**Kick-off: dot peen marking machines, family of four**

Our customers stamp serial numbers and data codes into metal parts by hand, or lay air lines for pneumatic markers. We want an electric range: two bench machines on cranked stands and two palm heads, held to work too big to lift. We plan 400 of each a year.

**Marking fields, at least:** bench 180 × 130 mm and 90 × 90 mm; palm 70 × 18 mm and 25 × 12 mm.

**Marks:** dots at least 0.1 mm deep in mild steel, 20 a second, each within 0.2 mm of its place so that codes read.

**Work:** the bench machines take parts up to 180 mm tall. Customers' clamps use M6 T-nuts in 8 mm slots. The palm heads must mark in any attitude, also on their sides.

**Size over everything, cranks turning:** large bench 350 wide × 450 deep × 600 mm high; small bench 250 × 400 × 600 mm; palm heads 210 × 100 × 250 mm.

**Mass:** one person lifts a bench machine, so 25 kg at most; a palm head, 2.5 kg.

**Supply:** the controller is a separate project. It gives each machine 24 V and 5 A (120 W) through one cable.

**Surroundings:** the small bench machine will stand beside grinders, so dirt must not get into its drives from below.

**Service:** spares for the marking action must fit all four machines, and a worn point must be changed with a hex key.

**Cost:** factory cost, without controller, of 900 euros for the large bench machine, 750 for the small one and 450 for each palm head.

We are a machining and sheet-metal shop. Fitters assemble in small batches with hand tools, and there is money for only a handful of dedicated tools across the family.

# The design

**What has to move, and what the blow asks**

I size the fields a little over the request: 200 × 150, 100 × 100, 80 × 20 and 33 × 15 mm, with hard stops 1 mm beyond each edge. The common part is the striker, so I start there.

A solenoid pulls down a steel plunger, which pushes a carbide pin. Plunger and pin weigh about 13.3 g. At an estimated 1.8 m/s the blow is ½ × 0.0133 × 1.8² = 22 mJ, which should give a dot 0.24 mm deep in mild steel. The pin has 5 mm of stroke and starts 3 mm off the work. A spring of 0.27 N/mm, compressed 5 mm at rest, holds it back with 1.4 N.

The coil draws 24 V / 6.2 Ω = 3.9 A, under the 5 A supply. Twenty pulses of 6 ms a second are 12% duty, and the coil is rated for 15%. A 120 °C cut-out lies on the winding. Body, nose, cap, pole ring and plunger are free-cutting steel, because they carry the flux. The pin's cap is non-magnetic, or it would bridge the working gap. Four screws release the nose for a pin change; the sleeve and buffer stay in.

**Bench: move the striker, not the work**

A moving table is simpler to seal. But in the 350 mm of width that I have, 180 mm of travel leaves a table of 350 − 180 = 170 mm, narrower than the field itself. So the work stays on a slotted plate and the striker travels in a head above it.

In the head, a 6 mm aluminium bridge runs front to back on two rails, 12 mm wide on the large machine and 9 mm on the small. One 12 mm rail hangs under the bridge, straight above the pin, so the blow has no lever about it.

Both axes use a 42 mm stepper of 0.26 N m and a 16-tooth, 2 mm belt pulley, 32 mm a turn. The pull is 0.26 / 0.0051 = 51 N at standstill, and I rate it at half. I allow 1.3 kg for the large bridge and all it carries; at 5 m/s² that needs 6.5 N. A full step is 32 / 200 = 0.16 mm. Servos with encoders would report a lost step, but the cost aim rules them out. Each axis runs open loop from one inductive home sensor.

**The column**

The large head weighs an estimated 7.5 kg, with its centre about 175 mm ahead of the lead screw: 13 N m. Two 20 mm rods carry it. At the top of the travel, 268 mm above the foot block, they tilt by 13,000 × 268 / (210,000 × 15,700) = 0.001 rad. That changes the pin's gap by 0.16 mm over the field's depth. With 12 mm rods it would be 1.2 mm out of a 3 mm gap. The small head, an estimated 4.5 kg with its centre 130 mm ahead, tilts 12 mm rods by 5,700 × 289 / (210,000 × 2,036) = 0.004 rad, or 0.4 mm over its field. The stroke has 2 mm to spare, so they serve there, set one behind the other in a column only 34 mm wide.

The trapezoidal screw has 2 mm lead. On the 16 mm screw that is an angle of about 2.4°, so the head stays where it is left. The price is 102 turns from end to end on the large stand and 121 on the small. A thumb screw locks the slide to a rod.

**Keeping grit out of the small head**

The holder needs an opening of its own width plus the travel: 22 + 90 = 112 mm. A single cover plate would have to be 112 + 90 = 202 mm wide and would sweep 292 mm, more than the 250 allowed. So I nest thin stainless sheets: four leaves slide sideways and four sliders front to back, 10.2 mm each way per stage, and a fifth leaf is clamped to the holder. Folded rims guide and stop most of them. The large head has a plain opening, since nobody asks for more there.

**Palm heads on their sides**

With X upright, the motor lifts about 6.7 N of moving parts. A 28 mm stepper of 0.06 N m on a pinion of 5 mm radius gives 12 N, rated at 6 N: too little. A screw of 4 mm lead at 55% efficiency gives 2π × 0.06 × 0.55 / 0.004 = 52 N, and I count on 20 N at speed. So the X motor winds itself along a fixed screw. Y lifts only 3.3 N, so there I keep the pinion, on a brass rack with 0.05 mm of backlash. Its upright motor takes 28 mm of depth; a screw motor laid front to back would take 32 mm plus the travel.

Everything hangs on an upright steel chassis. A stainless foot with a window rests on the work, and its slots give 14 mm to set the gap. The large palm head and the large bench machine have a 15 mm extension above the striker.

**How the pieces are made**

At 400 a year of each machine, most structural pieces are milled 6061 aluminium. Walls and side plates keep their stock thickness, so only edges and holes are cut. Guards, bottom plates, feet and shutters are laser-cut stainless. The small head's stage plate is zinc-plated steel and the large one's is aluminium.

Most of the tooling money goes into the palm shells, four moulds in PC-ABS with 2.5 mm walls. A folded case in 1.5 mm aluminium weighs 4.1 g per 1,000 mm² against 2.9 g, and its corners need welding. A fifth mould makes the striker's guard in glass-filled nylon, the same for all four machines; its two screw holes are drilled. The striker, motor bracket, carriage and holder are shared wherever they can be, which also serves the cost aim. Rails, belts, motors, screws, the column's bushes, sensors and connectors are bought.

**Leads that follow the pin**

One cable reaches a socket on each head, and a junction board with keyed plugs shares it out. On the benches the moving leads run through two micro cable chains of 10 mm bend radius, one per axis. In the palms they swing in one bow from beside the Y motor to the board.

**Putting it together**

The striker is built aside, guard and all, and hangs from four side screws. On the benches the stand comes first, then the bridge with its rail, carriage and chain, and the head around it. The head goes onto the column with four M5 screws and a dowel. In the palms the chassis takes the rail, board, carriage and legs, then the shells close over it.

**Check against the brief**

- Fields: met, 200 × 150, 100 × 100, 80 × 20 and 33 × 15 mm.
- Dot depth: to be tested. The 0.24 mm is for a cold coil; near the cut-out the blow falls to about half.
- 20 dots a second: the coil's duty allows it; the pin's return, estimated at 17 ms, is to be tested. With the 6 ms pulse that leaves 27 ms for each move, 0.9 mm at 5 m/s²; the codes' dot pitch must fit.
- Dots within 0.2 mm: to be tested. The 0.16 mm step leaves little to spare, the palms' Y rack adds 0.05 mm of backlash unless every dot is approached from the same side, and an open-loop axis does not notice a lost step.
- Work 180 mm tall: met, 204 mm and 241 mm with the 3 mm gap.
- T-nuts: met, 8 mm slots with a 14.5 × 7 mm undercut.
- Any attitude: at 5 m/s² X needs 6.7 + 3.4 N of its rated 20 N: met. Y needs 3.3 + 1.7 N of 6 N, without friction; that must be measured, and a stronger motor fitted if it takes the rest. There is no brake, so the heads home again after a power cut.
- Size: met. Large bench 310 × 389 × 529 mm, small bench 220 × 344 × 532 mm, both with the crank's sweep; large palm 190 × 87 × 224 mm over its strap and with the striker's guard at the front stop, and the small one is smaller. The cable's plug is not counted; on the large palm it must stand out less than 24 mm.
- Mass: to be weighed. All four come to 33 kg; I estimate 19.5 kg for the large bench machine and 2.1 kg for the large palm.
- Supply: 3.9 A in a pulse leaves 1.1 A for the motors; to be tested with the controller.
- Dirt: the shutter covers the opening over the whole travel; its life in grinding dust is to be tested. The coil's leads pass the fifth leaf in an open 3.4 mm hole, which needs a seal that is still to be drawn.
- Spares and pin change: met, one striker and four hex screws; on a palm head the foot comes off first, with two more.
- Cost: not costed. Shared pieces, open-loop motors and stock-thickness plates serve it, but parts, hours and moulds must be priced before release. Five moulds keep to the handful of tools.

The striker gets hot in long runs. A warning label stops no burn, so a plastic guard stands round the steel, with 3.5 mm of air at the body and 1.5 mm at the cap's ears. Two ribs keep it off the body, and two sunk screws hold it there. It is open below, which leaves the nose screws in reach. Its rim is 11 mm above the work and its slot for the leads 11 mm wide, both too narrow for a 12 mm test finger. The price is that within 20 mm of the pin, and 26 mm toward the guard's corners, clamps and raised edges must stay lower than that rim. Off the work, fingers can still reach the nose from below, and the cap's lugs above the guard stay bare for their screws. The aluminium extension and holder over them are bare too, and draw off their heat; a label on the guard's front is to warn of all these, but isn't in the model yet. The guard holds heat in, so the cut-out may open sooner; how hot guard, holder, nose, lugs and coil get at 20 dots a second is to be tested. The burn hazard stays open until then: bare parts found too hot need covers.

No head has a stop button; stopping is the controller's job. I therefore set that project two terms, without which no machine is released: its box has a latching stop button within reach of the bench machines, and it runs a palm head only while the start button is held. Both are to be tried on running machines.

design.py (build123d, millimetres) builds the pieces and their assembly, and ends with product, the parts list, where each made piece names the folder of its shop programs. Its other words: bodies: what moves as one, the first standing still; joins: how the copies of a body hold; joints: a tree, each at 0 in the pose drawn; stops: copies that meet at the end of a range; couples: gears, screws, belts and cables; followers: pushed along until they touch; springs: their two ends; cables: drawn only; order: each copy with the way it comes from, and how far; show: about six seconds of the product at work; yearly: how many are made in a year; spec: the ratings, loads, sizes and flows of such a product; drives: what moves each axis; tools: tool points with their payload. Part 1 of 4:

FILE: design.py
"""A family of four electric dot peen markers: two bench machines on cranked stands and two palm heads, all with one striker."""
import functools
import math
from contextlib import contextmanager
from types import SimpleNamespace

from build123d import *


# ---------------------------------------------------------------- standard sizes
PITCH = {2: 0.4, 2.5: 0.45, 3: 0.5, 4: 0.7, 5: 0.8, 6: 1, 8: 1.25}  # metric coarse threads
CLEAR = {2: 2.4, 2.5: 2.9, 3: 3.4, 4: 4.5, 5: 5.5, 6: 6.6, 8: 9}  # ISO 273 clearance holes
HEAD = {2.5: 4.5, 3: 5.5, 4: 7, 5: 8.5, 6: 10, 8: 13}  # ISO 4762 heads
COUNTERBORE = {2.5: 5, 3: 6, 4: 8, 5: 9.5, 6: 11, 8: 14.5}
KEY = {2: 1.5, 2.5: 2, 3: 2.5, 4: 3, 5: 4, 6: 5, 8: 6}
WASHER_M4 = (4.3, 9, 0.8)  # ISO 7089
LEAD_IN = 0.4
FIT = 0.05  # comes off a shaft that slides or is pushed in by hand
PRESS = 0.03  # by so much a pressed bush or dowel is tight, and a dowel's other hole is wide
OVERTRAVEL = 1  # from the edge of the field to the stop

RAIL_9 = SimpleNamespace(w=9, high=6.5, pitch=20, sink=3.5, h=10, gap=2, block=(28.9, 20), steel=18.9, holes=(10, 15), deep=3, grams=0.38, block_grams=16)
RAIL_12 = SimpleNamespace(w=12, high=8, pitch=25, sink=4.5, h=13, gap=3, block=(34.7, 27), steel=21.7, holes=(15, 20), deep=3.5, grams=0.65, block_grams=34)
NEMA_17 = SimpleNamespace(side=42.3, long=34, corner=4.5, holes=31, screw=3, deep=4.5, torque=0.26, grams=216)
NEMA_11 = SimpleNamespace(side=28, long=32, corner=2.5, holes=23, screw=2.5, deep=2.5, torque=0.06, grams=106)
PILOT_D, PILOT_H, SHAFT_D, SHAFT_L, SHAFT_FLAT = 22, 2, 5, 20, 2  # both motors

BELT_PITCH, BELT_W, PULLEY_TEETH = 2, 6, 16  # GT2, 32 mm a turn
BELT_LAND, BELT_BACK = 4.84, 5.47  # radii of the belt's backing on a pulley
PULLEY_FLANGE, PULLEY_L, PULLEY_FACE = 13, 15, 7
BELT_Z = 5.5  # the belt's middle over the face that carries motor bracket or idler
IDLER_H = 11
MODULE, PINION_TEETH, BACKLASH = 0.5, 20, 0.025  # 31.4 mm a turn; the backlash comes off pinion and rack alike
PINION_R = MODULE * PINION_TEETH / 2
PINION_FACE, PINION_L, PINION_HUB, PINION_SCREW_Z = 5, 12, 8.5, 8.5
SCREW_D, SCREW_LEAD, SCREW_END, SCREW_FLAT, SCREW_NUT_D = 5, 4, 4, 1.5, 8  # the palm's X screw stands still, and the motor's rotor is its nut

SENSOR, SENSOR_FACE, SENSOR_HOLES, SENSOR_GAP = (20, 8, 6), 4, (10, 16.5), 1  # face and screws lie so far behind its tip; it surely senses mild steel 2 away
FLAG, FLAG_HEAD = 6, (10, 4)  # the bench's Y sensor meets the solid head of a mild steel M6 bolt
CLIP_D, CLIP_W, CLIP_T, CLIP_BEND, CLIP_SEAT = (3, 6), 10, 1.2, 1, 2.6  # P-clips
CHAIN_W, CHAIN_H, CHAIN_R, CHAIN_WALL, CHAIN_SPARE = 10, 7, 10, 1.5, 2  # micro cable chain; so much of its upper run is still straight at the stop
CHAIN_END_L, CHAIN_END_SCREWS = 14, (2.5, 8)  # from the end where the leads leave
BUMPER_D, BUMPER_H = 6, 9.5
BUTTON_D, BUTTON_BEZEL, BUTTON_L, BUTTON_TRAVEL, LAMP_D, PANEL_PLAY = 16, 18, 22, 2, 3, 0.5
BOARD, BOARD_HOLES, BOARD_LIFT, HEADER_H = (72, 20, 1.6), 64, 5, 6
HEADERS = {"harness": (-8, 5), "coil": (22, 5), "panel": (-23.5, -5.5), "X sensor": (-12.5, -5.5), "Y sensor": (-2.5, -5.5), "Y motor": (9, -5.5), "X motor": (21, -5.5)}

# ---------------------------------------------------------------- striker; z runs up from the retracted tip
STROKE, GAP = 5, 3
PIN_D, PIN_CAP_D, PIN_CAP_Z, PIN_L = 3, 6.5, 36, 40
NOSE_Z, NOSE_TIP_D, NOSE_D, NOSE_CONE_Z = 6, 8.5, 13.5, 19
FLANGE_Z, BODY_Z, BODY_TOP, BODY_W, FLANGE_D = 23, 26, 56, 27, 36
NOSE_SCREWS = 21
BUSH_D, BUSH_L, BUSH_FLANGE, SPRING_BORE, POLE_D, POLE_TOP = 5, 8, 1, 6.8, 11, 36.2
BUSH_BORE, LIGHT_PRESS = 3.03, 0.02  # pressing closes the bore by 0.02 at most, which leaves the pin 0.04
SPRING_D, SPRING_WIRE, SPRING_COILS, SPRING_FREE = 6, 0.5, 14, 27  # 1.4 N at rest, 2.7 at full stroke
SPRING_Z = NOSE_Z + BUSH_L
COIL_BORE, COIL_Z, COIL_D, BOBBIN_D, BOBBIN_CHEEK = 22, 31, 21, 13, 1.5
RING_Z, STACK_PLAY = 51, 0.1  # the pole ring still surrounds 3 of the plunger at full stroke
PLUNGER_D, PLUNGER_TOP, VENT_D, BUFFER_T = 9, 59, 2, 1
SLEEVE_TOP, SLEEVE_COLLAR = PLUNGER_TOP + 0.15, 12  # it hangs on the pole ring by its collar, and nips the rim of the buffer
PROTECTOR, PROTECTOR_Z, LEAD_SLOT, LEAD_Z, LEAD_NOTCH = (5.4, 2.4, 13.5), 33, 5.6, 48.5, 2
FACE_NOTCH = (10, 0.8, 2)
CAP_TOP, EAR_T, EAR_L, EAR_Z, EAR_SCREW_Z, EAR_SCREWS = 58, 2, 25, 50, 53, 16
# The joint between striker, extension and holder: a post on a pilot, between two lugs.
POST, SPIGOT_D, SPIGOT_H, LUG_T, LUG_L, LUG_H, LUG_SCREWS, LUG_SCREW_Z = (22, 20), 14, 4, 2, 18, 7, 11, 3.5
EXTENSION_H, EXTENSION_FLARE = 15, (7.5, 13.5)
GUARD_Z, GUARD_ROOM, GUARD_T, GUARD_RIB, GUARD_SCREWS, GUARD_SCREW_Z, GUARD_SEAT, GUARD_SLOT = (8, 57), 34, 1.5, (8, 42), 21, 48, 2, (11, 43)  # keeps fingers off the hot steel; ribs and slot run from their second size to the top

# ---------------------------------------------------------------- bench machines; y runs back from the base's front edge
FOOT_D, FOOT_H, FOOT_IN, FOOT_WEB = 22, 15, 17, 7
BASE_T, BASE_R = 19.05, 10
TABLE_Z = FOOT_H + BASE_T
SLOT_W, SLOT_NECK, SLOT_HEAD_W, SLOT_DEEP = 8, 5, 14.5, 12  # T-slots for M6 nuts
FOOT_BLOCK_TOP, CAP_H, ROD_IN_CAP = 113, 29, 13
LEAD, JOURNAL_D, JOURNAL_BUSH = 2, 10, (10, 12, 10)
THRUST_D, THRUST_H, THRUST_SINK = 24, 9, 13  # 51100
SPINDLE_NUT, CRANK_BORE, CRANK_FLAT, END_WASHER, WASHER_SINK, END_PLAY = (16, 5, 0.75), 8, 3.5, (10.5, 20, 2), 2.5, 0.3  # ISO 4035 M10x0.75 and ISO 7089
NUT_L, NUT_FLANGE = 25, 7
CRANK_R, HUB_D, HUB_H, HUB_GAP, HUB_SCREW_Z, GRIP_D, GRIP_H = 65, 25, 22, 1, 10, 20, 38
LOCK_PLAY, LOCK_SLOT, LOCK_Z = 0.1, 11, 247
MOUNT_Z, MOUNT_H, MOUNT_WEB, MOUNT_SCREWS_Z, TONGUE_SCREWS_Z, MOUNT_DOWEL_Z = 220, 80, 7.5, (12, 68), (12, 42), 66
HEAD_Z = 212  # the heights that follow are measured from the head's underside
WALL_T, BAR_T, COVER_T, COVER_LIP, BOTTOM_T, BOTTOM_TOP, STAGE_T = 9.53, 7.94, 1.52, 14, 0.91, 1, 6
HANDLE, SIDE_R, SIDE_CHAMFER = (96, 21), 5, 0.8
BRIDGE_Z, BRIDGE_T, BRIDGE_Y, BRIDGE_EAR = 24, 6, (-22, 14), 23.5
BRIDGE_TOP = BRIDGE_Z + BRIDGE_T
X_BELT_Y, PULLEY_PAST, Y_DRIVE_Z, IDLER_OFF = 9.5, 15.5, 46, 8
Y_SENSOR_X, LEADS_Y, EAR_CLIP = -44, -15, (36.5, 15)  # the leads run along the bridge's front; the clip on its left ear lies so far past the stop
X_CHAIN_Y, X_CHAIN_Z, STRIP_T, STRIP_SCREW, STRIP_TAB = 29.5, 17, 1.9, (15, 20.5), 7  # behind the carriage, under the Y belt
LEDGE_X, LEDGE_T = (-3, 7), 4
Y_CHAIN_X, Y_CHAIN_Z, CHAIN_BAR, CHAIN_BAR_SCREWS, Y_CHAIN_END = -31, 53, (12.7, 6.35), (-34, -28), 28  # left of the Y belt; it ends so far before the rear wall
CHAIN_POST = SimpleNamespace(x=(-45, -39), y=(-13, 3), t=5, r=3.5, toe=-63, screws=(-52, -59), clip=(-4, 55))
BOARD_AT = (-56, 91)  # on the rear wall
BRACKET_W, BRACKET_LEG, BRACKET_H, BRACKET_T, BRACKET_SLOTS, BRACKET_TAPS = 42, 9, 21, 4, 16, 33
BRACKET_SINK = 2  # the heads of the motor's screws are sunk, so that the X chain passes under them
BRACKET_SEAT, BRACKET_SEAT_R, BRACKET_SEAT_Z = (32, 9.5), 6.5, 19  # a recess in the leg for the washers on its slots
IDLER_BRACKET, IDLER_BRACKET_SCREWS, TENSION = (30, 14, 6.35), 20, 3
CLAMP_L, CLAMP_T, CLAMP_Y, CLAMP_SCREWS, CLAMP_SCREW_Y, CLAMP_GRIP = 14, 3.5, (-3.5, 10), 8, 7, 0.55
TOWER_Y, TOWER_T, TOWER_H, TOWER_FOOT, TOWER_SCREWS = -5, 6, 25, 25, (11, 20)
CARRIAGE_W, CARRIAGE_T, CARRIAGE_FRONT, TONGUE_T, TONGUE_NECK = 24, 7, -14, 6, 10
CARRIAGE_Z = BRIDGE_Z - RAIL_12.h - CARRIAGE_T
TONGUE_Y = X_BELT_Y + BELT_BACK
HOLDER_H, HOLDER_WEB, HOLDER_DOWEL_X, PLUG_Z, PLUG_X, CABLE_WAY = 32, 11, 7.5, 17, 6.5, 4
PLUG = (22, 11, 8)
LEAF_T, LEAF_STEP, LEAF_PLAY, LEAF_RIM, LEAVES = 0.3, 10.2, 0.25, 2.2, 5
LEAF_LAP = 3  # what the last leaf still covers at its stop; every other lap is wider
COVER_PAD, COVER_SPRING = (180, 3, 2), 2  # the small cover's rear bend is so many degrees tighter than it sits, and presses it on this pad with 10 N, at 25 MPa in the sheet
SOCKET_D, SOCKET_FLANGE, SOCKET_SCREWS = 25, 33, 26

LARGE = SimpleNamespace(
    name="Large bench", at=(0, 0, 0), pose=(-2, -39), crank=88, base=(310, 350), slot_end=85, field=(200, 150), field_y=127,
    screw_y=314, column=(80, -38, 30), opening=42, guard_t=1.21, guard_top=458, cap_top=468, cap_rear=18, guard_screw=4, guard_screw_z=(103, 454), guard_screw_x=30,
    rods=((-24, 0), (24, 0)), rod_d=20, rod_screw=8, bush=(20, 23, 20), screw_d=16, nut_d=22, nut_screw=4, nut_screws=((0, -16), (0, 16)),
    block_screws=((-28, -26), (28, -26), (-28, 20), (28, 20)), slide_z=194, slide_h=115, tongue_screws=22, mount=(112, 19.05), mount_screws=96,
    width=308, side_t=7.94, outline=((11, 0), (257, 0), (257, 129), (201, 159), (103, 159), (11, 109)), handle=(150, 139.5), button=(134, 96), lamp=(112, 96),
    front=23, rear=245, front_screws=(46, 85), rear_screws=(46, 106), cover=(12.5, 106, 176, 127), socket=(-115, 85), bar_top=93, y_rail=RAIL_12, y_rail_x=132,
    bottom_screws=(-135, -45, 45, 135), lock=20, clips=(72, -6, -72), shutter=False)
SMALL = SimpleNamespace(
    name="Small bench", at=(289, -151, -58.7), pose=(50, 0), crank=87, base=(220, 300), slot_end=48, field=(100, 100), field_y=123.5,
    screw_y=269, column=(34, -29, 29), opening=23, guard_t=0.91, guard_top=471, cap_top=471, cap_rear=None, guard_screw=3, guard_screw_z=(53, 462), guard_screw_x=10,
    rods=((0, 18.5), (0, -18.5)), rod_d=12, rod_screw=5, bush=(12, 14, 15), screw_d=14, nut_d=18, nut_screw=3, nut_screws=((-12, 0), (12, 0)),
    block_screws=((-9.5, 0), (9.5, 0)), slide_z=209, slide_h=80, tongue_screws=11, mount=(70, 12.7), mount_screws=52,
    width=200, side_t=6.35, outline=((33, 0), (225, 0), (225, 106), (188, 136), (90, 136), (33, 86)), handle=(137, 118), button=(135, 72), lamp=(115, 72),
    front=44, rear=213, front_screws=(36, 65), rear_screws=(36, 85), cover=(34.1, 84, 153, 105), socket=(-65, 66), bar_top=81.5, y_rail=RAIL_9, y_rail_x=80,
    bottom_screws=(-48, 0, 48), lock=12, clips=(-6,), shutter=True)
SIDE_SCREW_Y, TRAY_LIP, TRAY_SCREW_IN, LIP_REBATE = -15, 12.5, 3.5, 2.2  # small bench: guard screws, the shutter tray's lips and screws, the room for its rear lip

for s in (LARGE, SMALL):
    s.inner = s.width / 2 - s.side_t
    s.reach = (s.field[0] / 2 + OVERTRAVEL, s.field[1] / 2 + OVERTRAVEL)
    s.block = (s.column[0] / 2 - s.guard_t, s.column[1] + s.guard_t, s.column[2] - s.guard_t)
    s.cap_z = s.cap_top - CAP_H
    s.rod_l = s.cap_z + ROD_IN_CAP - TABLE_Z
    s.shoulder_z = s.cap_z + WASHER_SINK - END_WASHER[2] - END_PLAY
    s.nut_z = s.cap_top - THRUST_SINK + THRUST_H
    s.lift = (FOOT_BLOCK_TOP + NUT_FLANGE - s.slide_z, s.cap_z - s.slide_z - s.slide_h)
    s.back = s.rear + WALL_T
    s.tongue_y = s.back + s.mount[1] - s.screw_y
    s.stage_top = BRIDGE_Z - s.y_rail.h
    s.stage_screws = (40 - s.inner, 0, s.inner - 40)
    s.bar_z = 5.5 if s.shutter else BOTTOM_TOP + COVER_T
    s.pulley_x = s.field[0] / 2 + PULLEY_PAST
    s.y_pulleys = (s.front + IDLER_OFF, s.rear - BRACKET_W / 2 - BRACKET_LEG)
    s.belts = (2 * s.pulley_x, s.y_pulleys[1] - s.y_pulleys[0])
    s.lip_screws = [(x, s.back, s.cover[3] - 10) for x in (-0.55 * s.inner, 0.55 * s.inner)]  # a driver passes the column

# ---------------------------------------------------------------- palm heads; y = 0 is the seam, the mechanism's z runs up from the holder's foot
SHELL_T, DRAFT, SHELL_REAR, SHELL_SIDE_R, SHELL_TOP_R, SHELL_FOOT_R, SHELL_STEP_R = 2.5, 1, 37, 7, 16, 8, 9
BOSS_D, BOSS_R, POCKET_D, INSERT_D, LOW_SCREW_Z, STANDOFFS = 7.5, 0.8, 7.4, 4, 28.5, (30, 20)
SHELL_SLEEVE, SHELL_SLEEVE_FLANGE, STRAP_POST_D, POST_SPIGOT = 5.8, (7, 0.6), 6.35, 4.5
SEAM_LIP, SEAM_PLAY = 1.5, 0.1  # the rear half's lip lies in the front half's rebate
BUTTON_WELL, LAMP_WELL, WELL_DEEP = 20.5, 5, 1
CHASSIS_Y, CHASSIS_T, CHASSIS_Z = 26, 4.76, (16.5, 122)
LEG_T, LEG_Z, LEG_SCREW_Z, FOOT_SCREW = 6.35, (-18, 34), 19.5, (13, -9)
FOOT_T, ARM_W, ARM_TOP_W, FOOT_SLOT, LEG_RIB = 1.9, 24, 22, 16, 1.5
X_RAIL_AT, RAIL_DOWEL_OUT, X_SCREW_AT = (13.5, 61.5), 1.5, (10.5, 87.5)  # the rail lies on two dowels
BACK_X, BACK_Y, BACK_TOP, BACK_WEB, BACK_SHOULDER = (-10, 23), (8.5, CHASSIS_Y - RAIL_9.h), 73, 3.5, 2.5  # the carriage hangs on its block by this shoulder
CHEEK_X, CHEEK_TOP = (19, 23), 102  # carries the X motor
ANCHOR, ANCHOR_PAST, ANCHOR_SCREWS = (8, 22.5, 16), 24, 9  # holds the X screw, so far past the stop
RAIL_SHOULDER, RACK_LIP = (6.5, 1), 1.5  # the teeth push the Y rack against its block, and the Y rail against the shelf's shoulder
SHELF_X, SHELF_Y, SHELF_Z = (-24.5, 23), (-34, 24.5), (35, 41)
Y_RAIL_AT, Y_RAIL_L, Y_MOTOR_AT, Y_BLOCK_Y = (10, -1.5), 50, (-9, -9.5), 18
Y_SENSOR_AT = (Y_RAIL_AT[0] - RAIL_9.block[1] / 2 - SENSOR_GAP - SENSOR[1] / 2, 21)  # the Y block's steel passes it near the rear stop
GROMMET = SimpleNamespace(at=(-16.5, 13), hole=8, bore=5, flange=(12, 1.5), slit=3.3)  # for that sensor's and the coil's leads
PALM_HOLDER_H, PALM_HOLDER_T, Y_RACK_T, Y_RACK_X, Y_RACK_Y, Y_GAPS = 20, 4.5, 5, 21, (-7, 27), (-3, 20)
STOP_X, STOP_Y, STOP_SLOT_W, PIN_Y = 17.5, (1, -4), 3.3, (-30.5, -8.5)  # two dowels locate the holder; a second long one shortens the small palm's Y
DOWEL_Z, PALM_PLUG_Z = 16, 6.8
PALM_BOARD_Z, PALM_SOCKET_Z, PALM_SOCKET_D, PALM_SOCKET_FLATS, SPACER_D = 113.5, 66, 22, 20.5, 6
STRAP_T, STRAP_Y, PAD_L, PAD_T, PAD_Y, PAD_R, BINDING = 1.5, (-9, 13), 90, 3, (-27, 21), 12, (3.5, 0.4)
STRAP_END, TAPE = 10, (35, 20, 1.5)  # each half is set on its hook and loop tape in the pad, 10 shorter to 15 longer

GREY = SimpleNamespace(
    name="Large palm", at=(156, -67, -27.5), pose=(-34, 2), field=(80, 20), field_y=-19.5, holder_z=GAP + CAP_TOP + EXTENSION_H, width=173, shell_z=(87.5, 207), upper=34, lower=46, bulge=3,
    step=(131, 145), leg_x=73, high_screw_z=114, strap=(94, 216.5), button=(-62, 159), lamp=(-62, 182), side_button=False, stops=1, lead_x=26, arm_y=-12, knee=(22, 40), arm_top=82,
    sole=(58, -44, 20), lobe=(45, 58, 37), window=(86, 29), colour="#5b5a55 plastic")
BLUE = SimpleNamespace(
    name="Small palm", at=(187, -192, -33), pose=(-16.5, 7.5), field=(33, 15), field_y=-17, holder_z=GAP + CAP_TOP, width=115, shell_z=(67, 189), upper=31, lower=42, bulge=4,
    step=(120, 137), leg_x=44, high_screw_z=107.5, strap=(65, 196.5), button=(0, 144), lamp=(0, 121), side_button=True, stops=2, lead_x=20.5, arm_y=-17, knee=(12, 27), arm_top=64,
    sole=(30, -38, 14), lobe=(34, 44, 30), window=(39, 21), colour="#4560a8 plastic")

for s in (GREY, BLUE):
    s.reach = (s.field[0] / 2 + OVERTRAVEL, s.field[1] / 2 + OVERTRAVEL)
    s.arm_x = s.leg_x + LEG_T / 2
    s.anchor_x = s.reach[0] + ANCHOR_PAST
    s.screw_l = s.anchor_x + s.reach[0] - 3  # at the left stop 17 of it are still in the nut
    s.shell_screws = [(x, z) for z in (LOW_SCREW_Z, s.high_screw_z) for x in (-s.leg_x, s.leg_x)]
    s.sensor_at = (X_RAIL_AT[0] - RAIL_9.steel / 2 - s.reach[0] + SENSOR_FACE + 5, CHASSIS_Y, X_RAIL_AT[1] - RAIL_9.block[1] / 2 - SENSOR_GAP - SENSOR[1] / 2)  # the X block's steel passes over it near the left stop
    s.strap_z = s.holder_z + s.high_screw_z - (STRAP_POST_D + STRAP_T) / 2

# ---------------------------------------------------------------- features
UP, DOWN, LEFT, RIGHT, FRONT, REAR = (0, 0, 1), (0, 0, -1), (-1, 0, 0), (1, 0, 0), (0, -1, 0), (0, 1, 0)
ON, UNDER = (Align.CENTER, Align.CENTER, Align.MIN), (Align.CENTER, Align.CENTER, Align.MAX)
CUT = Mode.SUBTRACT


def facing(point, way, x=None):
    """A place whose z points that way."""
    return Plane(origin=point, x_dir=x or (REAR if way[0] else RIGHT), z_dir=way).location


def pair(span, middle=0):
    return (middle - span / 2, middle + span / 2)


def grid(xs, ys, zs):
    return [(x, y, z) for x in xs for y in ys for z in zs]


def slab(xs, ys, zs, mode=Mode.ADD):
    with Locations((sum(xs) / 2, sum(ys) / 2, sum(zs) / 2)):
        Box(abs(xs[1] - xs[0]), abs(ys[1] - ys[0]), abs(zs[1] - zs[0]), mode=mode)


def disc(d, z0, z1, mode=Mode.ADD):
    with Locations((0, 0, z0)):
        Cylinder(d / 2, z1 - z0, align=ON, mode=mode)


def turned(*profile):
    """Revolves (diameter, z) points about z."""
    with BuildSketch(Plane.XZ) as section:
        Polygon(*[(d / 2, z) for d, z in profile], align=None)
    revolve(section.sketch, Axis.Z)


def drilled(points, way, d, depth):
    """Holes from points on a face that looks that way."""
    with Locations(*[facing(p, way) for p in points]):
        Cylinder(d / 2, depth, align=UNDER, mode=CUT)


def coned(points, way, d, mouth):
    with Locations(*[facing(p, way) for p in points]):
        Cone(d / 2, mouth / 2, (mouth - d) / 2, align=UNDER, mode=CUT)


def reamed(points, way, d, depth):
    drilled(points, way, d, depth)
    coned(points, way, d, d + 2 * LEAD_IN)


def tapped(points, way, m, depth, blind=False):
    drilled(points, way, m, depth)
    if blind:
        drilled(points, way, round(m - PITCH[m], 1), depth + 3 * PITCH[m])


def counterbored(points, way, m, thick, sink):
    drilled(points, way, CLEAR[m], thick)
    drilled(points, way, COUNTERBORE[m], sink)


def countersunk(points, way, m, thick):
    drilled(points, way, CLEAR[m], thick)
    coned(points, way, CLEAR[m], 2.25 * m)


def rounded(corners, plane=Plane.XY):
    """A face through corners (u, v) or (u, v, radius)."""
    with BuildSketch() as face:
        Polygon(*[c[:2] for c in corners], align=None)
        for c in corners:
            if len(c) > 2:
                fillet(face.vertices().sort_by_distance((*c[:2], 0))[0], c[2])
    return plane * face.sketch.face()


def band(corners, t, plane):
    """The section of a bent strip, t thick, along a centre line of corners (u, v, inner radius)."""
    points, sides = [Vector(*c[:2]) for c in corners], []
    ways = [(b - a).normalized() for a, b in zip(points, points[1:])]
    for shift in (t / 2, -t / 2):
        beside = [Vector(-w.Y, w.X) * shift for w in ways]
        here, edges = points[0] + beside[0], []
        for k in range(1, len(points) - 1):
            turn, r = math.atan2(ways[k - 1].cross(ways[k]).Z, ways[k - 1].dot(ways[k])), corners[k][2] + t / 2
            back = r * math.tan(abs(turn) / 2)
            start, end = points[k] - ways[k - 1] * back + beside[k - 1], points[k] + ways[k] * back + beside[k]
            if (start - here).length > 1e-6:
                edges.append(Edge.make_line(here, start))
            edges.append(Edge.make_tangent_arc(start, ways[k - 1], end))
            here = end
        sides.append((points[0] + beside[0], points[-1] + beside[-1], [*edges, Edge.make_line(here, points[-1] + beside[-1])]))
    (a0, a1, a), (b0, b1, b) = sides
    return plane * Face(Wire([*a, Edge.make_line(a1, b1), *b, Edge.make_line(b0, a0)]))


def rail_length(rail, reach):
    return int(2 * reach + rail.block[0] - 0.3)


def rail_holes(rail, length, middle=0):
    count = int((length - 10) // rail.pitch) + 1
    return [middle + rail.pitch * (k - (count - 1) / 2) for k in range(count)]


def bumpers(rail, reach, middle=0):
    return pair(2 * reach + rail.block[0] + BUMPER_D, middle)


def clip_eye(d):
    """From the clip's screw."""
    return (d / 2 + 8, 0, d / 2 + CLIP_T)


def rack_gaps(first, count, plane, width):
    """Tooth gaps along the plane's x, which is the pitch line; the teeth point to its y."""
    slope, half = math.tan(math.radians(20)), math.pi * MODULE / 4 + BACKLASH / 2
    with BuildSketch(plane) as gaps:
        with Locations(*[(first + k * math.pi * MODULE, 0) for k in range(count)]):
            Polygon(*[(way * (half + v * slope), v) for way, v in ((-1, -1.25 * MODULE), (1, -1.25 * MODULE), (1, 1.2 * MODULE), (-1, 1.2 * MODULE))], align=None)
    extrude(gaps.sketch, width, both=True, mode=CUT)


# ---------------------------------------------------------------- bought parts
def key_socket(z, across, depth):
    with BuildSketch(Plane.XY.offset(z)) as socket:
        RegularPolygon(across / 2, 6, major_radius=False)
    extrude(socket.sketch, -depth, mode=CUT)


def make_cap_screw(m, length):
    with BuildPart() as screw:
        turned((0, -length), (0.8 * m, -length), (m, 0.1 * m - length), (m, 0), (HEAD[m], 0), (HEAD[m], 0.9 * m), (HEAD[m] - 0.2 * m, m), (0, m))
        key_socket(m, KEY[m], 0.55 * m)
    return screw.part


def make_countersunk_screw(m, length):
    with BuildPart() as screw:
        turned((0, -length), (0.8 * m, -length), (m, 0.1 * m - length), (m, -0.62 * m), (2.24 * m, 0), (0, 0))
        key_socket(0, 0.63 * m, 0.44 * m)
    return screw.part


def make_flag_bolt():
    across, high = FLAG_HEAD
    with BuildPart() as bolt:
        with BuildSketch():
            RegularPolygon(across / 2, 6, major_radius=False)
        extrude(amount=high)
        with BuildPart(mode=Mode.INTERSECT):
            turned((0, 0), (across, 0), (across + 2, 0.8), (across + 2, high - 0.8), (across, high), (0, high))
        turned((0, -8), (0.8 * FLAG, -8), (FLAG, 0.1 * FLAG - 8), (FLAG, 0), (0, 0))
    return bolt.part


def make_set_screw(m, length):
    with BuildPart() as screw:
        turned((0, -length), (0.76 * m, -length), (m, 0.12 * m - length), (m, 0), (0, 0))
        key_socket(0, m / 2, 0.39 * length)
    return screw.part


def make_nut(bore, across, high):
    with BuildPart() as nut:
        with BuildSketch():
            RegularPolygon(across / 2, 6, major_radius=False, rotation=30)
            Circle(bore / 2, mode=CUT)
        extrude(amount=high)
    return nut.part


def make_tube(bore, outside, length):
    """Washers, spacers and wrapped bushes."""
    with BuildPart() as tube:  # a wrapped bush is drawn as pressed in, without its seam and its 0.05 of oversize
        disc(outside, 0, length)
        disc(bore, 0, length, CUT)
    return tube.part


def make_insert():
    with BuildPart() as insert:
        disc(INSERT_D, -5, 0)
        disc(3, -5, 0, CUT)
    return insert.part


def make_dowel(d, length):
    with BuildPart() as dowel:
        turned((0, 0), (0.8 * d, 0), (d, 0.1 * d), (d, length - 0.1 * d), (0.8 * d, length), (0, length))
    return dowel.part


def make_standoff(length):
    with BuildPart() as standoff:
        add(make_nut(3, 5.5, length))
        disc(3, -5, length - 9)
    return standoff.part


def make_bumper():
    with BuildPart() as bumper:
        turned((0, -4), (3, -4), (3, 0), (BUMPER_D, 0), (BUMPER_D, BUMPER_H - 0.5), (BUMPER_D - 1, BUMPER_H), (0, BUMPER_H))
    return bumper.part


def rail_section(rail, play):
    w, n, h = rail.w / 2 + play, 0.41 * rail.w + play, rail.high
    half = [(w, -play), (w, 0.45 * h), (n, 0.58 * h), (n, 0.68 * h), (w, 0.8 * h), (w, h + play)]
    return rounded(half + [(-u, v) for u, v in reversed(half)], Plane.YZ)


def make_rail(rail, length):
    with BuildPart() as bar:
        extrude(rail_section(rail, 0), length / 2, both=True)
        counterbored(grid(rail_holes(rail, length), [0], [rail.high]), UP, 3, rail.high, rail.sink)
    return bar.part


def make_rail_block(rail):
    with BuildPart() as block:
        slab(pair(rail.steel), pair(rail.block[1]), (rail.gap, rail.h))
        slab(pair(rail.block[0]), pair(rail.block[1] - 0.6), (rail.gap, rail.h - 0.4))  # end caps and seals
        extrude(rail_section(rail, 0.06), rail.block[0], both=True, mode=CUT)
        tapped(grid(pair(rail.holes[0]), pair(rail.holes[1]), [rail.h]), UP, 3, rail.deep)
    return block.part


def make_motor(frame):
    with BuildPart() as motor:
        slab(pair(frame.side), pair(frame.side), (-frame.long, 0))
        chamfer(motor.edges().filter_by(Axis.Z), frame.corner)
        disc(PILOT_D - FIT, 0, PILOT_H)
        disc(SHAFT_D + 0.1, 3 - frame.long, PILOT_H, CUT)
        disc(frame.side / 2 + 0.4, 7.9 - frame.long, -6.9, CUT)  # the rotor's room
        tapped(grid(pair(frame.holes), pair(frame.holes), [0]), UP, frame.screw, frame.deep)
    return motor.part


def make_rotor(frame):
    with BuildPart() as rotor:
        disc(SHAFT_D, 3.1 - frame.long, SHAFT_L)
        chamfer(rotor.edges().group_by(Axis.Z)[-1], 0.3)
        disc(frame.side / 2, 8 - frame.long, -7)
        slab((SHAFT_FLAT, SHAFT_D), pair(SHAFT_D), (SHAFT_L - 15, SHAFT_L), CUT)
    return rotor.part


def make_screw_motor():
    with BuildPart() as motor:
        add(make_motor(NEMA_11))
        disc(SCREW_NUT_D + 0.1, -NEMA_11.long, PILOT_H, CUT)
    return motor.part


def make_screw_motor_rotor():
    with BuildPart() as rotor:
        disc(SCREW_NUT_D, 1 - NEMA_11.long, PILOT_H - 1)
        disc(NEMA_11.side / 2, 8 - NEMA_11.long, -7)
        disc(SCREW_D, -NEMA_11.long, PILOT_H, CUT)
    return rotor.part


def make_x_screw(s):
    """Its shoulder lies on z = 0."""
    end, top = SCREW_END - 0.02, ANCHOR[0]
    with BuildPart() as screw:
        turned((0, -s.screw_l), (SCREW_D - 1, -s.screw_l), (SCREW_D, 0.5 - s.screw_l), (SCREW_D, 0), (end, 0), (end, top - 0.3), (end - 0.6, top), (0, top))
        slab((-SCREW_D, -SCREW_FLAT), pair(SCREW_D), (1, top), CUT)
    return screw.part


def toothed_wheel():
    """Teeth between two flanges, from z = 0."""
    with BuildSketch(Plane.XY.offset(1)) as teeth:
        Circle(BELT_LAND)
        with PolarLocations(BELT_LAND, PULLEY_TEETH):
            SlotOverall(1.5, 1.2, mode=CUT)
    extrude(teeth.sketch, PULLEY_FACE)
    disc(PULLEY_FLANGE, 0, 1)
    disc(PULLEY_FLANGE, PULLEY_FACE + 1, PULLEY_FACE + 2)


def make_pulley():
    with BuildPart() as pulley:
        toothed_wheel()
        disc(PULLEY_FLANGE, PULLEY_FACE + 2, PULLEY_L)
        disc(SHAFT_D, 0, PULLEY_L, CUT)
        for way in (RIGHT, REAR):
            tapped([Vector(way) * PULLEY_FLANGE / 2 + (0, 0, PULLEY_L - 3)], way, 3, PULLEY_FLANGE / 2)
    return pulley.part


def make_idler():
    with BuildPart() as idler:
        toothed_wheel()
        disc(5.1, 0, PULLEY_FACE + 2, CUT)
    return idler.part


def make_idler_sleeve():
    with BuildPart() as sleeve:  # the inner rings of the idler's bearings
        turned((3.1, 0), (8, 0), (8, 0.75), (5, 0.75), (5, IDLER_H - 0.75), (8, IDLER_H - 0.75), (8, IDLER_H), (3.1, IDLER_H))
    return sleeve.part


def make_belt(centres):
    with BuildPart() as belt:  # its backing, without the teeth
        with BuildSketch():
            SlotCenterToCenter(centres, 2 * BELT_BACK)
            SlotCenterToCenter(centres, 2 * BELT_LAND, mode=CUT)
        extrude(amount=BELT_W / 2, both=True)
    return belt.part


def make_sensor():
    with BuildPart() as sensor:  # its tip lies at x = 0; it senses through one flank, and is turned over to face its target
        slab((-SENSOR[0], 0), pair(SENSOR[1]), (0, SENSOR[2]))
        drilled([(-x, 0, SENSOR[2]) for x in SENSOR_HOLES], UP, 3.2, SENSOR[2])
    return sensor.part


def make_button():
    with BuildPart() as button:
        turned((0, -BUTTON_L), (13, -BUTTON_L), (13, -15), (BUTTON_D, -15), (BUTTON_D, 0), (BUTTON_BEZEL, 0), (BUTTON_BEZEL, 0.6), (BUTTON_BEZEL - 1, 1), (14.4, 1), (14.4, -3 - BUTTON_TRAVEL), (0, -3 - BUTTON_TRAVEL))
    return button.part


def make_button_cap():
    with BuildPart() as cap:
        disc(14.3, -3, 1.3)
        fillet(cap.edges().group_by(Axis.Z)[-1], 0.6)
    return cap.part


def make_lamp():
    with BuildPart() as lamp:
        disc(LAMP_D, 1, 5.2)
        fillet(lamp.edges().group_by(Axis.Z)[-1], 1.4)
        disc(3.8, 0, 1)
        with GridLocations(2.5, 1, 2, 1):
            Box(0.5, 0.5, 4, align=UNDER)
    return lamp.part


def contacts(z):
    with Locations((0, 0, z)):
        with PolarLocations(6.5, 12):
            Box(1, 1, 4, align=ON)
        with PolarLocations(3, 6):
            Box(1, 1, 4, align=ON)


def make_head_socket():
    with BuildPart() as socket:
        with BuildSketch():
            RectangleRounded(SOCKET_FLANGE, SOCKET_FLANGE, 3.5)
        extrude(amount=2.5)
        disc(27, 0, 16)
        disc(SOCKET_D - 0.4, -WALL_T - 2, 0)
        disc(23, 5, 16, CUT)
        slab(pair(2.5), (10, 12.5), (5, 16), CUT)  # keyway
        contacts(5)
        drilled(grid(pair(SOCKET_SCREWS), pair(SOCKET_SCREWS), [2.5]), UP, CLEAR[3], 2.5)
    return socket.part


def make_palm_socket():
    with BuildPart() as socket:
        turned((0, -11), (PALM_SOCKET_D, -11), (PALM_SOCKET_D, 0), (28, 0), (28, 3), (26, 4), (18, 4), (18, -4), (0, -4))
        slab(pair(2.5), (8, 10), (-4, 4), CUT)  # keyway
        for side in (-1, 1):
            slab(pair(PALM_SOCKET_D), (side * PALM_SOCKET_FLATS / 2, side * PALM_SOCKET_D), (-11, 0), CUT)
        contacts(-4)
    return socket.part


def make_coil_plug():
    with BuildPart() as plug:  # plug and socket, latched
        slab(pair(PLUG[0]), pair(PLUG[1]), (0, PLUG[2]))
        fillet(plug.edges().filter_by(Axis.Z), 3)
        drilled([(0, 0, PLUG[2])], UP, 3.2, PLUG[2])
        drilled([(0, 0, PLUG[2])], UP, COUNTERBORE[3], 2.5)
    return plug.part


def make_rubber_foot():
    with BuildPart() as foot:
        turned((5.3, 0), (FOOT_D, 0), (FOOT_D - 3, 1.5 - FOOT_H), (FOOT_D - 6, -FOOT_H), (11, -FOOT_H), (11, -FOOT_WEB), (5.3, -FOOT_WEB))
    return foot.part


def make_rod(s):
    with BuildPart() as rod:
        disc(s.rod_d - 0.02, 0, s.rod_l)
        chamfer(rod.edges().filter_by(GeomType.CIRCLE), 0.5)
        tapped([(0, 0, 0)], DOWN, s.rod_screw, 20)
        tapped([(0, 0, s.rod_l)], UP, s.rod_screw, 20)
    return rod.part


def make_lead_screw(s):
    """From the top of the foot block."""
    top, nut, end = (z - FOOT_BLOCK_TOP for z in (s.shoulder_z, s.nut_z, s.cap_top + HUB_GAP + HUB_H - 4))
    d, seat, neck = JOURNAL_D - 0.03, CRANK_BORE - 0.03, nut + SPINDLE_NUT[1] - 0.2
    with BuildPart() as screw:
        turned((0, -10), (d - 1, -10), (d, -9.5), (d, 0.5), (s.screw_d - 1, 0.5), (s.screw_d, 1), (s.screw_d, top - 0.5), (s.screw_d - 1, top), (d, top), (d, nut - 1),
               (JOURNAL_D, nut - 1), (JOURNAL_D, neck), (seat, neck), (seat, end - 0.5), (seat - 1, end), (0, end))
        slab((-5, -CRANK_FLAT), (-5, 5), (end - 14, end), CUT)  # flats for the crank's set screws
        slab((-5, 5), (CRANK_FLAT, 5), (end - 14, end), CUT)
    return screw.part


def make_lead_nut(s):
    with BuildPart() as nut:
        with BuildSketch():
            SlotCenterToCenter(2 * math.hypot(*s.nut_screws[1]) - s.nut_d + COUNTERBORE[s.nut_screw] + 0.5, s.nut_d, rotation=90 if s.nut_screws[1][1] else 0)
        extrude(amount=-NUT_FLANGE)
        disc(s.nut_d - FIT, 0, NUT_L)
        disc(s.screw_d, -NUT_FLANGE, NUT_L, CUT)
        counterbored([(*p, -NUT_FLANGE) for p in s.nut_screws], DOWN, s.nut_screw, NUT_FLANGE, NUT_FLANGE - 2.5)
    return nut.part


def make_thrust_washer(upper):
    with BuildPart() as washer:  # the lower one with the caged balls
        disc(THRUST_D - (0.4 if upper else 0.02), *((THRUST_H - 2.5, THRUST_H) if upper else (0, 2.5)))
        if not upper:
            disc(THRUST_D - 2, 2.5, THRUST_H - 2.55)
        disc(JOURNAL_D if upper else JOURNAL_D + 1, 0, THRUST_H, CUT)
    return washer.part


def make_cable_clip(d):
    """The cables run along y over the origin; the screw stands on the x axis."""
    t, (screw, _, high) = CLIP_T, clip_eye(d)
    r, bend, upper = (d + t) / 2, CLIP_BEND + t / 2, CLIP_SEAT - t / 2
    fall = math.degrees(math.asin((high - upper - bend) / (r + bend)))
    knee, end = (r + bend) * math.cos(math.radians(fall)), screw + CLIP_W / 2
    with BuildPart() as clip:
        with BuildLine(Plane.XZ) as path:
            Line((end, t / 2), (0, t / 2))
            CenterArc((0, high), r, -90, -270 - fall)
            CenterArc((knee, upper + bend), bend, 180 - fall, 90 + fall)
            Line((knee, upper), (end, upper))
        with BuildSketch(Plane((end, 0, t / 2), x_dir=REAR, z_dir=LEFT)):
            Rectangle(CLIP_W, t)
        sweep(path=path.line)
        drilled([(screw, 0, 0)], DOWN, 4.4, CLIP_SEAT)
        fillet(clip.edges().filter_by(Axis.Z).group_by(Axis.X)[-1], 0.4 * CLIP_W)
    return clip.part


def make_chain_end():
    """The leads leave at x = 0, where they are tied; the links follow along x."""
    with BuildPart() as end:
        slab((0, CHAIN_END_L), pair(CHAIN_W), (0, CHAIN_H))
        slab((0, CHAIN_END_L), pair(CHAIN_W - 2 * CHAIN_WALL), (CHAIN_WALL, CHAIN_H), CUT)
        countersunk(grid(CHAIN_END_SCREWS, [0], [CHAIN_WALL]), UP, 2, CHAIN_WALL)
    return end.part


def make_cover_pad():
    with BuildPart() as pad:
        Box(*COVER_PAD, align=ON)
    return pad.part


def make_protector():
    with BuildPart() as switch:  # lies on the winding, in the body's slot
        slab(pair(PROTECTOR[0]), (COIL_D / 2, COIL_D / 2 + PROTECTOR[1]), (PROTECTOR_Z, PROTECTOR_Z + PROTECTOR[2]))
        fillet(switch.edges().filter_by(Axis.Z), 0.6)
    return switch.part


def make_grommet():
    (wide, thick), panel = GROMMET.flange, SHELF_Z[1] - SHELF_Z[0]
    with BuildPart() as grommet:  # the panel lies under z = 0
        disc(wide, 0, thick)
        disc(wide, -panel - thick, -panel)
        fillet(grommet.edges(), 0.4 * thick)
        disc(GROMMET.hole, -panel, 0)
        disc(GROMMET.bore, -panel - thick, thick, CUT)
        fillet([e for e in grommet.edges().filter_by(GeomType.CIRCLE) if abs(2 * e.radius - GROMMET.bore) < 0.01], 0.2 * thick)
    return grommet.part


def make_crank():
    with BuildPart() as crank:
        with BuildSketch():
            Polygon((0, -9), (CRANK_R, -6), (CRANK_R, 6), (0, 9), align=None)
            with Locations((CRANK_R, 0)):
                Circle(6)
        extrude(amount=HUB_H - 2)
        extrude(rounded([(0, 0), (80, 0), (80, 10.5), (0, 3.5)], Plane.XZ), 10, both=True, mode=CUT)
        turned((0, 0), (HUB_D - 3, 0), (HUB_D - 3, 1), (HUB_D, 1), (HUB_D - 1.5, HUB_H - 1), (HUB_D - 3.5, HUB_H), (0, HUB_H))
        with Locations((CRANK_R, 0, HUB_H - 2)):
            Cylinder(3, GRIP_H - 6, align=ON)  # the grip's spindle
        disc(CRANK_BORE, 0, HUB_H - 3, CUT)
        tapped([(-HUB_D / 2, 0, HUB_SCREW_Z)], LEFT, 5, HUB_D / 2)
        tapped([(0, HUB_D / 2, HUB_SCREW_Z)], REAR, 5, HUB_D / 2)
    return crank.part


def make_grip():
    with BuildPart() as grip:
        turned((6.1, 0), (GRIP_D - 4, 0), (GRIP_D, 13), (GRIP_D, GRIP_H - 1.5), (GRIP_D - 3, GRIP_H), (0, GRIP_H), (0, GRIP_H - 7.5), (6.1, GRIP_H - 7.5))
    return grip.part


def make_lock_screw(length):
    with BuildPart() as screw:
        turned((0, -length), (4, -length), (5, 0.5 - length), (5, 0), (10, 0), (10, 7.5), (19, 7.5), (20, 8), (20, 11), (19, 11.5), (0, 11.5))
    return screw.part


def make_pin():
    with BuildPart() as pin:  # carbide, 90 degree point; its brazed cap runs inside the pole, and is of non-magnetic stainless steel
        turned((0, 0), (0.2, 0), (PIN_D - 0.03, 1.4), (PIN_D - 0.03, PIN_CAP_Z), (PIN_CAP_D, PIN_CAP_Z), (PIN_CAP_D, PIN_L), (0, PIN_L))
    return pin.part


def make_winding():
    with BuildPart() as winding:
        disc(COIL_D, COIL_Z + BOBBIN_CHEEK, RING_Z - BOBBIN_CHEEK)
        disc(BOBBIN_D, COIL_Z, RING_Z, CUT)
    return winding.part


# ---------------------------------------------------------------- striker
def post_socket():
    """The foot of a post at z = 0: the pilot's recess and the lugs' threads."""
    reamed([(0, 0, 0)], DOWN, SPIGOT_D, SPIGOT_H + 0.5)
    for way in (LEFT, RIGHT):
        tapped(grid([way[0] * POST[0] / 2], pair(LUG_SCREWS), [LUG_SCREW_Z]), way, 2.5, 8.5)


def post_seat(z, thick, length):
    """Pilot and lugs for the post above."""
    turned((0, z), (SPIGOT_D - FIT, z), (SPIGOT_D - FIT, z + SPIGOT_H - LEAD_IN), (SPIGOT_D - FIT - 2 * LEAD_IN, z + SPIGOT_H), (0, z + SPIGOT_H))
    for way in (LEFT, RIGHT):
        inside = POST[0] / 2 + FIT
        slab((way[0] * inside, way[0] * (POST[0] / 2 + thick)), pair(length), (z, z + LUG_H))
        drilled(grid([way[0] * (POST[0] / 2 + thick)], pair(LUG_SCREWS), [z + LUG_SCREW_Z]), way, CLEAR[2.5], thick - FIT)


def make_striker_body():
    with BuildPart() as body:
        slab(pair(BODY_W), pair(BODY_W), (BODY_Z, BODY_TOP))
        chamfer(body.edges().filter_by(Axis.Z), 0.8)
        reamed([(0, 0, BODY_TOP)], UP, COIL_BORE, BODY_TOP - COIL_Z)
        reamed([(0, 0, BODY_Z)], DOWN, POLE_D, COIL_Z - BODY_Z)
        tapped(grid(pair(NOSE_SCREWS), pair(NOSE_SCREWS), [BODY_Z]), DOWN, 2.5, 6, blind=True)
        for way in (LEFT, RIGHT):
            tapped(grid([way[0] * BODY_W / 2], pair(EAR_SCREWS), [EAR_SCREW_Z]), way, 2, 8.5)
        tapped(grid(pair(GUARD_SCREWS), [-BODY_W / 2], [GUARD_SCREW_Z]), FRONT, 2.5, 5, blind=True)
        slab(pair(LEAD_SLOT), (0, BODY_W), (PROTECTOR_Z, BODY_TOP), CUT)  # the coil goes in with its leads and its protector on
        wide, deep, high = FACE_NOTCH
        for z in (BODY_Z, BODY_TOP - high):
            with BuildSketch(Plane((0, -BODY_W / 2 - deep, z))):
                SlotOverall(wide, 4 * deep)
            extrude(amount=high, mode=CUT)
    return body.part


def make_striker_cap():
    with BuildPart() as cap:
        outside = BODY_W / 2 + EAR_T
        slab(pair(2 * outside), pair(BODY_W), (BODY_TOP, CAP_TOP))
        for way in (LEFT, RIGHT):
            slab((way[0] * (BODY_W / 2 + FIT), way[0] * outside), pair(EAR_L), (EAR_Z, BODY_TOP))
            countersunk(grid([way[0] * outside], pair(EAR_SCREWS), [EAR_SCREW_Z]), way, 2, EAR_T)
        post_seat(CAP_TOP, LUG_T, LUG_L)
        reamed([(0, 0, BODY_TOP)], DOWN, SLEEVE_COLLAR, PLUNGER_TOP + BUFFER_T - BODY_TOP)
    return cap.part


def make_nose():
    seat = SPRING_BORE + 2 * (POLE_TOP - PIN_L + STROKE)
    with BuildPart() as nose:  # its spigot is the solenoid's pole, with a conical seat for the plunger
        turned((BUSH_D, NOSE_Z), (NOSE_TIP_D, NOSE_Z), (NOSE_D, NOSE_CONE_Z), (NOSE_D, FLANGE_Z), (FLANGE_D, FLANGE_Z), (FLANGE_D, BODY_Z), (POLE_D - FIT, BODY_Z),
               (POLE_D - FIT, POLE_TOP - 0.3), (POLE_D - FIT - 0.6, POLE_TOP), (seat, POLE_TOP), (SPRING_BORE, PIN_L - STROKE), (SPRING_BORE, SPRING_Z - BUSH_FLANGE), (BUSH_D, SPRING_Z - BUSH_FLANGE))
        slab(pair(BODY_W), pair(BODY_W), (0, BODY_TOP), Mode.INTERSECT)
        drilled(grid(pair(NOSE_SCREWS), pair(NOSE_SCREWS), [FLANGE_Z]), DOWN, CLEAR[2.5], BODY_Z - FLANGE_Z)
    return nose.part


def make_pin_bush():
    seat, shoulder, flange = BUSH_D + LIGHT_PRESS, SPRING_Z - BUSH_FLANGE, SPRING_BORE - 0.3
    with BuildPart() as bush:  # pressed in up to its flange, which seats the spring
        turned((BUSH_BORE, NOSE_Z), (BUSH_D - 0.2, NOSE_Z), (seat, NOSE_Z + 0.4), (seat, shoulder), (flange, shoulder), (flange, SPRING_Z), (BUSH_BORE, SPRING_Z))
    return bush.part


def make_plunger():
    taper = (PLUNGER_D - FIT - SPRING_BORE) / 2
    with BuildPart() as plunger:
        turned((VENT_D, PIN_L), (SPRING_BORE, PIN_L), (PLUNGER_D - FIT, PIN_L + taper), (PLUNGER_D - FIT, PLUNGER_TOP - LEAD_IN), (PLUNGER_D - FIT - 2 * LEAD_IN, PLUNGER_TOP), (VENT_D, PLUNGER_TOP))
        slab(pair(PLUNGER_D), pair(VENT_D + 0.4), (PIN_L, PIN_L + 0.8), CUT)  # opens the vent beside the pin's cap
    return plunger.part


def make_sleeve():
    foot, shoulder, outside, collar = POLE_TOP + STACK_PLAY, BODY_TOP - STACK_PLAY, POLE_D - FIT, SLEEVE_COLLAR - FIT
    with BuildPart() as sleeve:
        turned((PLUNGER_D, foot), (outside - 0.6, foot), (outside, foot + 0.3), (outside, shoulder), (collar, shoulder), (collar, SLEEVE_TOP), (PLUNGER_D, SLEEVE_TOP))
    return sleeve.part


def make_pole_ring():
    top = BODY_TOP - STACK_PLAY
    with BuildPart() as ring:  # leads the flux from the body back into the plunger
        turned((POLE_D, RING_Z), (COIL_BORE - FIT - 0.6, RING_Z), (COIL_BORE - FIT, RING_Z + 0.3), (COIL_BORE - FIT, top), (POLE_D, top))
    return ring.part


def make_bobbin():
    cheek, low, high = COIL_BORE - 0.2, COIL_Z + BOBBIN_CHEEK, RING_Z - BOBBIN_CHEEK
    with BuildPart() as bobbin:
        turned((POLE_D, COIL_Z), (cheek, COIL_Z), (cheek, low), (BOBBIN_D, low), (BOBBIN_D, high), (cheek, high), (cheek, RING_Z), (POLE_D, RING_Z))
        with BuildSketch(Plane((0, cheek / 2, high))):  # lets the winding's inner end out
            SlotOverall(cheek - BOBBIN_D - 0.5, LEAD_NOTCH, rotation=90)
        extrude(amount=BOBBIN_CHEEK, mode=CUT)
    return bobbin.part


def make_buffer():
    with BuildPart() as buffer:
        disc(SLEEVE_COLLAR - 0.4, 0, BUFFER_T)
    return buffer.part


def make_return_spring():
    with BuildPart() as spring:
        disc(SPRING_D, 0, PIN_CAP_Z - SPRING_Z)
        disc(SPRING_D - 2 * SPRING_WIRE, 0, PIN_CAP_Z - SPRING_Z, CUT)
    return spring.part

def make_striker_guard():
    (low, high), (wide, sole), (slot, sill) = GUARD_Z, GUARD_RIB, GUARD_SLOT
    slope, face = math.tan(math.radians(DRAFT)), GUARD_ROOM / 2 + GUARD_T + 0.5
    with BuildPart() as guard:  # widens downward, where the mould's core leaves it
        for wall, mode in ((GUARD_T, Mode.ADD), (0, CUT)):
            top = GUARD_ROOM / 2 + wall
            foot = top + slope * (high - low)
            with BuildPart(mode=mode) as form:
                for plane, meet in ((Plane.XZ, Mode.ADD), (Plane.YZ, Mode.INTERSECT)):
                    extrude(rounded([(-foot, low), (foot, low), (top, high), (-top, high)], plane), 2 * foot, both=True, mode=meet)
                fillet([e for e in form.edges() if e.bounding_box().size.Z > 1], 2 + wall)
        for x in pair(GUARD_SCREWS):  # the ribs keep it off the body
            slab(pair(wide, x), (-(GUARD_ROOM + GUARD_T) / 2, -BODY_W / 2), (sole, high))
        counterbored(grid(pair(GUARD_SCREWS), [-face], [GUARD_SCREW_Z]), FRONT, 2.5, face - BODY_W / 2, face - BODY_W / 2 - GUARD_SEAT)
        slab(pair(slot), (BODY_W / 2, face + 1), (sill, high), CUT)  # for the leads
    return guard.part


def make_extension():
    half = [(POST[0] / 2, 0), (POST[0] / 2, EXTENSION_FLARE[0]), (BODY_W / 2, EXTENSION_FLARE[1]), (BODY_W / 2, EXTENSION_H)]
    with BuildPart() as extension:
        extrude(rounded(half + [(-u, v) for u, v in reversed(half)], Plane.XZ), POST[1] / 2, both=True)
        post_seat(EXTENSION_H, (BODY_W - POST[0]) / 2, POST[1])
        post_socket()
    return extension.part


# ---------------------------------------------------------------- stands; the column's pieces lie about the lead screw
def foot_places(s):
    return grid(pair(s.base[0] - 2 * FOOT_IN), (FOOT_IN, s.base[1] - FOOT_IN), [0])


def guard_screws(s, z, out=0):
    """Points on the blocks' faces, or out from them, and the way they face: at the rear, and at the front (large) or the sides (small)."""
    x, front, rear = s.block
    seen = [((way[0] * (x + out), SIDE_SCREW_Y, z), way) for way in (LEFT, RIGHT)] if s is SMALL else [((u, front - out, z), FRONT) for u in pair(2 * s.guard_screw_x)]
    return seen + [((u, rear + out, z), REAR) for u in pair(2 * s.guard_screw_x)]


def lock_way(s):
    return RIGHT if s is SMALL else REAR


def base(s):
    with BuildPart() as plate:
        with BuildSketch():
            RectangleRounded(*s.base, BASE_R, align=(Align.CENTER, Align.MIN))
        extrude(amount=BASE_T)
        for width, top, deep in ((SLOT_W, BASE_T, SLOT_NECK), (SLOT_HEAD_W, BASE_T - SLOT_NECK, SLOT_DEEP - SLOT_NECK)):
            with BuildSketch(Plane.XY.offset(top)):
                with Locations(*[(x, s.field_y) for x in pair(s.base[0])]):
                    SlotCenterToCenter(s.base[0] - 2 * s.slot_end - SLOT_W, width)
            extrude(amount=-deep, mode=CUT)
        tapped(foot_places(s), DOWN, 5, 11, blind=True)
        counterbored([(x, s.screw_y + y, 0) for x, y in s.rods], DOWN, s.rod_screw, BASE_T, 9)
        counterbored([(x, s.screw_y + y, 0) for x, y in s.block_screws], DOWN, 6, BASE_T, 9)
    return plate.part


def column_block(s, high):
    x, front, rear = s.block
    with BuildPart() as block:
        slab(pair(2 * x), (front, rear), (0, high))
        chamfer(block.edges().filter_by(Axis.Z), 1.5)
    return block.part


def foot_block(s):
    high = FOOT_BLOCK_TOP - TABLE_Z
    with BuildPart() as block:
        add(column_block(s, high))
        reamed([(*p, high) for p in s.rods], UP, s.rod_d, high)
        reamed([(0, 0, high)], UP, JOURNAL_BUSH[1], JOURNAL_BUSH[2] + 2)
        tapped([(*p, 0) for p in s.block_screws], DOWN, 6, 17, blind=True)
        for point, way in guard_screws(s, s.guard_screw_z[0] - TABLE_Z):
            tapped([point], way, s.guard_screw, 2 * s.guard_screw, blind=True)
    return block.part


def top_cap(s):
    with BuildPart() as cap:
        add(column_block(s, CAP_H))
        if s.cap_rear:
            slab(pair(s.column[0]), (s.cap_rear, s.column[2]), (s.guard_top - s.cap_z, CAP_H), CUT)
        reamed([(*p, 0) for p in s.rods], DOWN, s.rod_d, ROD_IN_CAP)
        counterbored([(*p, CAP_H) for p in s.rods], UP, s.rod_screw, CAP_H, 9)
        drilled([(0, 0, 0)], DOWN, END_WASHER[1] + 0.5, WASHER_SINK)
        reamed([(0, 0, WASHER_SINK)], DOWN, JOURNAL_BUSH[1], CAP_H)
        reamed([(0, 0, CAP_H)], UP, THRUST_D, THRUST_SINK)
        for point, way in guard_screws(s, s.guard_screw_z[1] - s.cap_z):
            tapped([point], way, s.guard_screw, 2 * s.guard_screw, blind=True)
    return cap.part


def slide(s):
    x, front, rear = s.block[0] - 1, s.block[1] + 1, s.block[2] - 1
    with BuildPart() as block:
        slab(pair(2 * x), (front, rear), (0, s.slide_h))
        slab(pair(s.opening - 3), (s.tongue_y, front), (0, s.slide_h))
        reamed([(*p, 0) for p in s.rods], DOWN, s.bush[1], s.slide_h)
        coned([(*p, s.slide_h) for p in s.rods], UP, s.bush[1], s.bush[1] + 2 * LEAD_IN)
        reamed([(0, 0, 0)], DOWN, s.nut_d, s.slide_h)
        tapped([(*p, 0) for p in s.nut_screws], DOWN, s.nut_screw, 9, blind=True)
        tapped(grid(pair(s.tongue_screws), [s.tongue_y], [MOUNT_Z + z - s.slide_z for z in TONGUE_SCREWS_Z]), FRONT, 5, 10, blind=True)
        start = (x, s.rods[1][1]) if s is SMALL else (s.rods[1][0], rear)
        tapped([(*start, LOCK_Z - s.slide_z)], lock_way(s), 5, math.dist(start, s.rods[1]))
    return block.part


def guard(s, side):
    """One half of the column's sheet cover, from the table up."""
    t, high = s.guard_t, s.guard_top - TABLE_Z
    x, front, rear = s.column[0] / 2 - t / 2, s.column[1] + t / 2, s.column[2] - t / 2
    with BuildPart() as half:
        extrude(band([(side * s.opening / 2, front), (side * x, front, t), (side * x, rear, t), (side * 0.25, rear)], t, Plane.XY), high, dir=UP)
        for z in s.guard_screw_z:
            for point, way in guard_screws(s, z - TABLE_Z, t):
                drilled([point], way, CLEAR[s.guard_screw], t)
        if side > 0:
            middle = LOCK_Z + sum(s.lift) / 2 - TABLE_Z
            start = (s.column[0] / 2, s.rods[1][1] + 2) if s is SMALL else (s.rods[1][0], s.column[2])
            with BuildSketch(Plane((*start, middle), x_dir=UP, z_dir=lock_way(s))):
                SlotCenterToCenter(s.lift[1] - s.lift[0] + 26, LOCK_SLOT)
            extrude(amount=-t, mode=CUT)
    return half.part


def mounting_block(s):
    wide, thick = s.mount
    with BuildPart() as block:
        slab(pair(wide), (0, thick), (0, MOUNT_H))
        counterbored(grid(pair(s.tongue_screws), [0], TONGUE_SCREWS_Z), FRONT, 5, thick, thick - MOUNT_WEB)
        counterbored(grid(pair(s.mount_screws), [thick], MOUNT_SCREWS_Z), REAR, 5, thick, thick - MOUNT_WEB)
        reamed([(0, 0, MOUNT_DOWEL_Z)], FRONT, 5 - PRESS, thick)
        if s.shutter:
            slab(pair(wide), (0, LIP_REBATE), (0, HEAD_Z + TRAY_LIP + 1 - MOUNT_Z), CUT)
    return block.part


# ---------------------------------------------------------------- bench heads
def side_screws(s):
    return [(s.front - BAR_T / 2, z) for z in s.front_screws] + [(s.rear + WALL_T / 2, z) for z in s.rear_screws]


def bottom_screws(s):
    if s.shutter:
        return grid(pair(2 * (s.inner - TRAY_SCREW_IN)), [s.field_y + y * 1.5 for y in s.bottom_screws], [0])
    return grid(s.bottom_screws, (s.front - BAR_T / 2, s.rear + WALL_T / 2), [0])


def y_sensor_at(s):
    """Under the bridge; at the front stop it stands before a bolt's head on the front bar."""
    return (Y_SENSOR_X, s.front + FLAG_HEAD[1] + SENSOR_GAP + SENSOR[1] / 2 - s.field_y + s.reach[1], BRIDGE_Z)
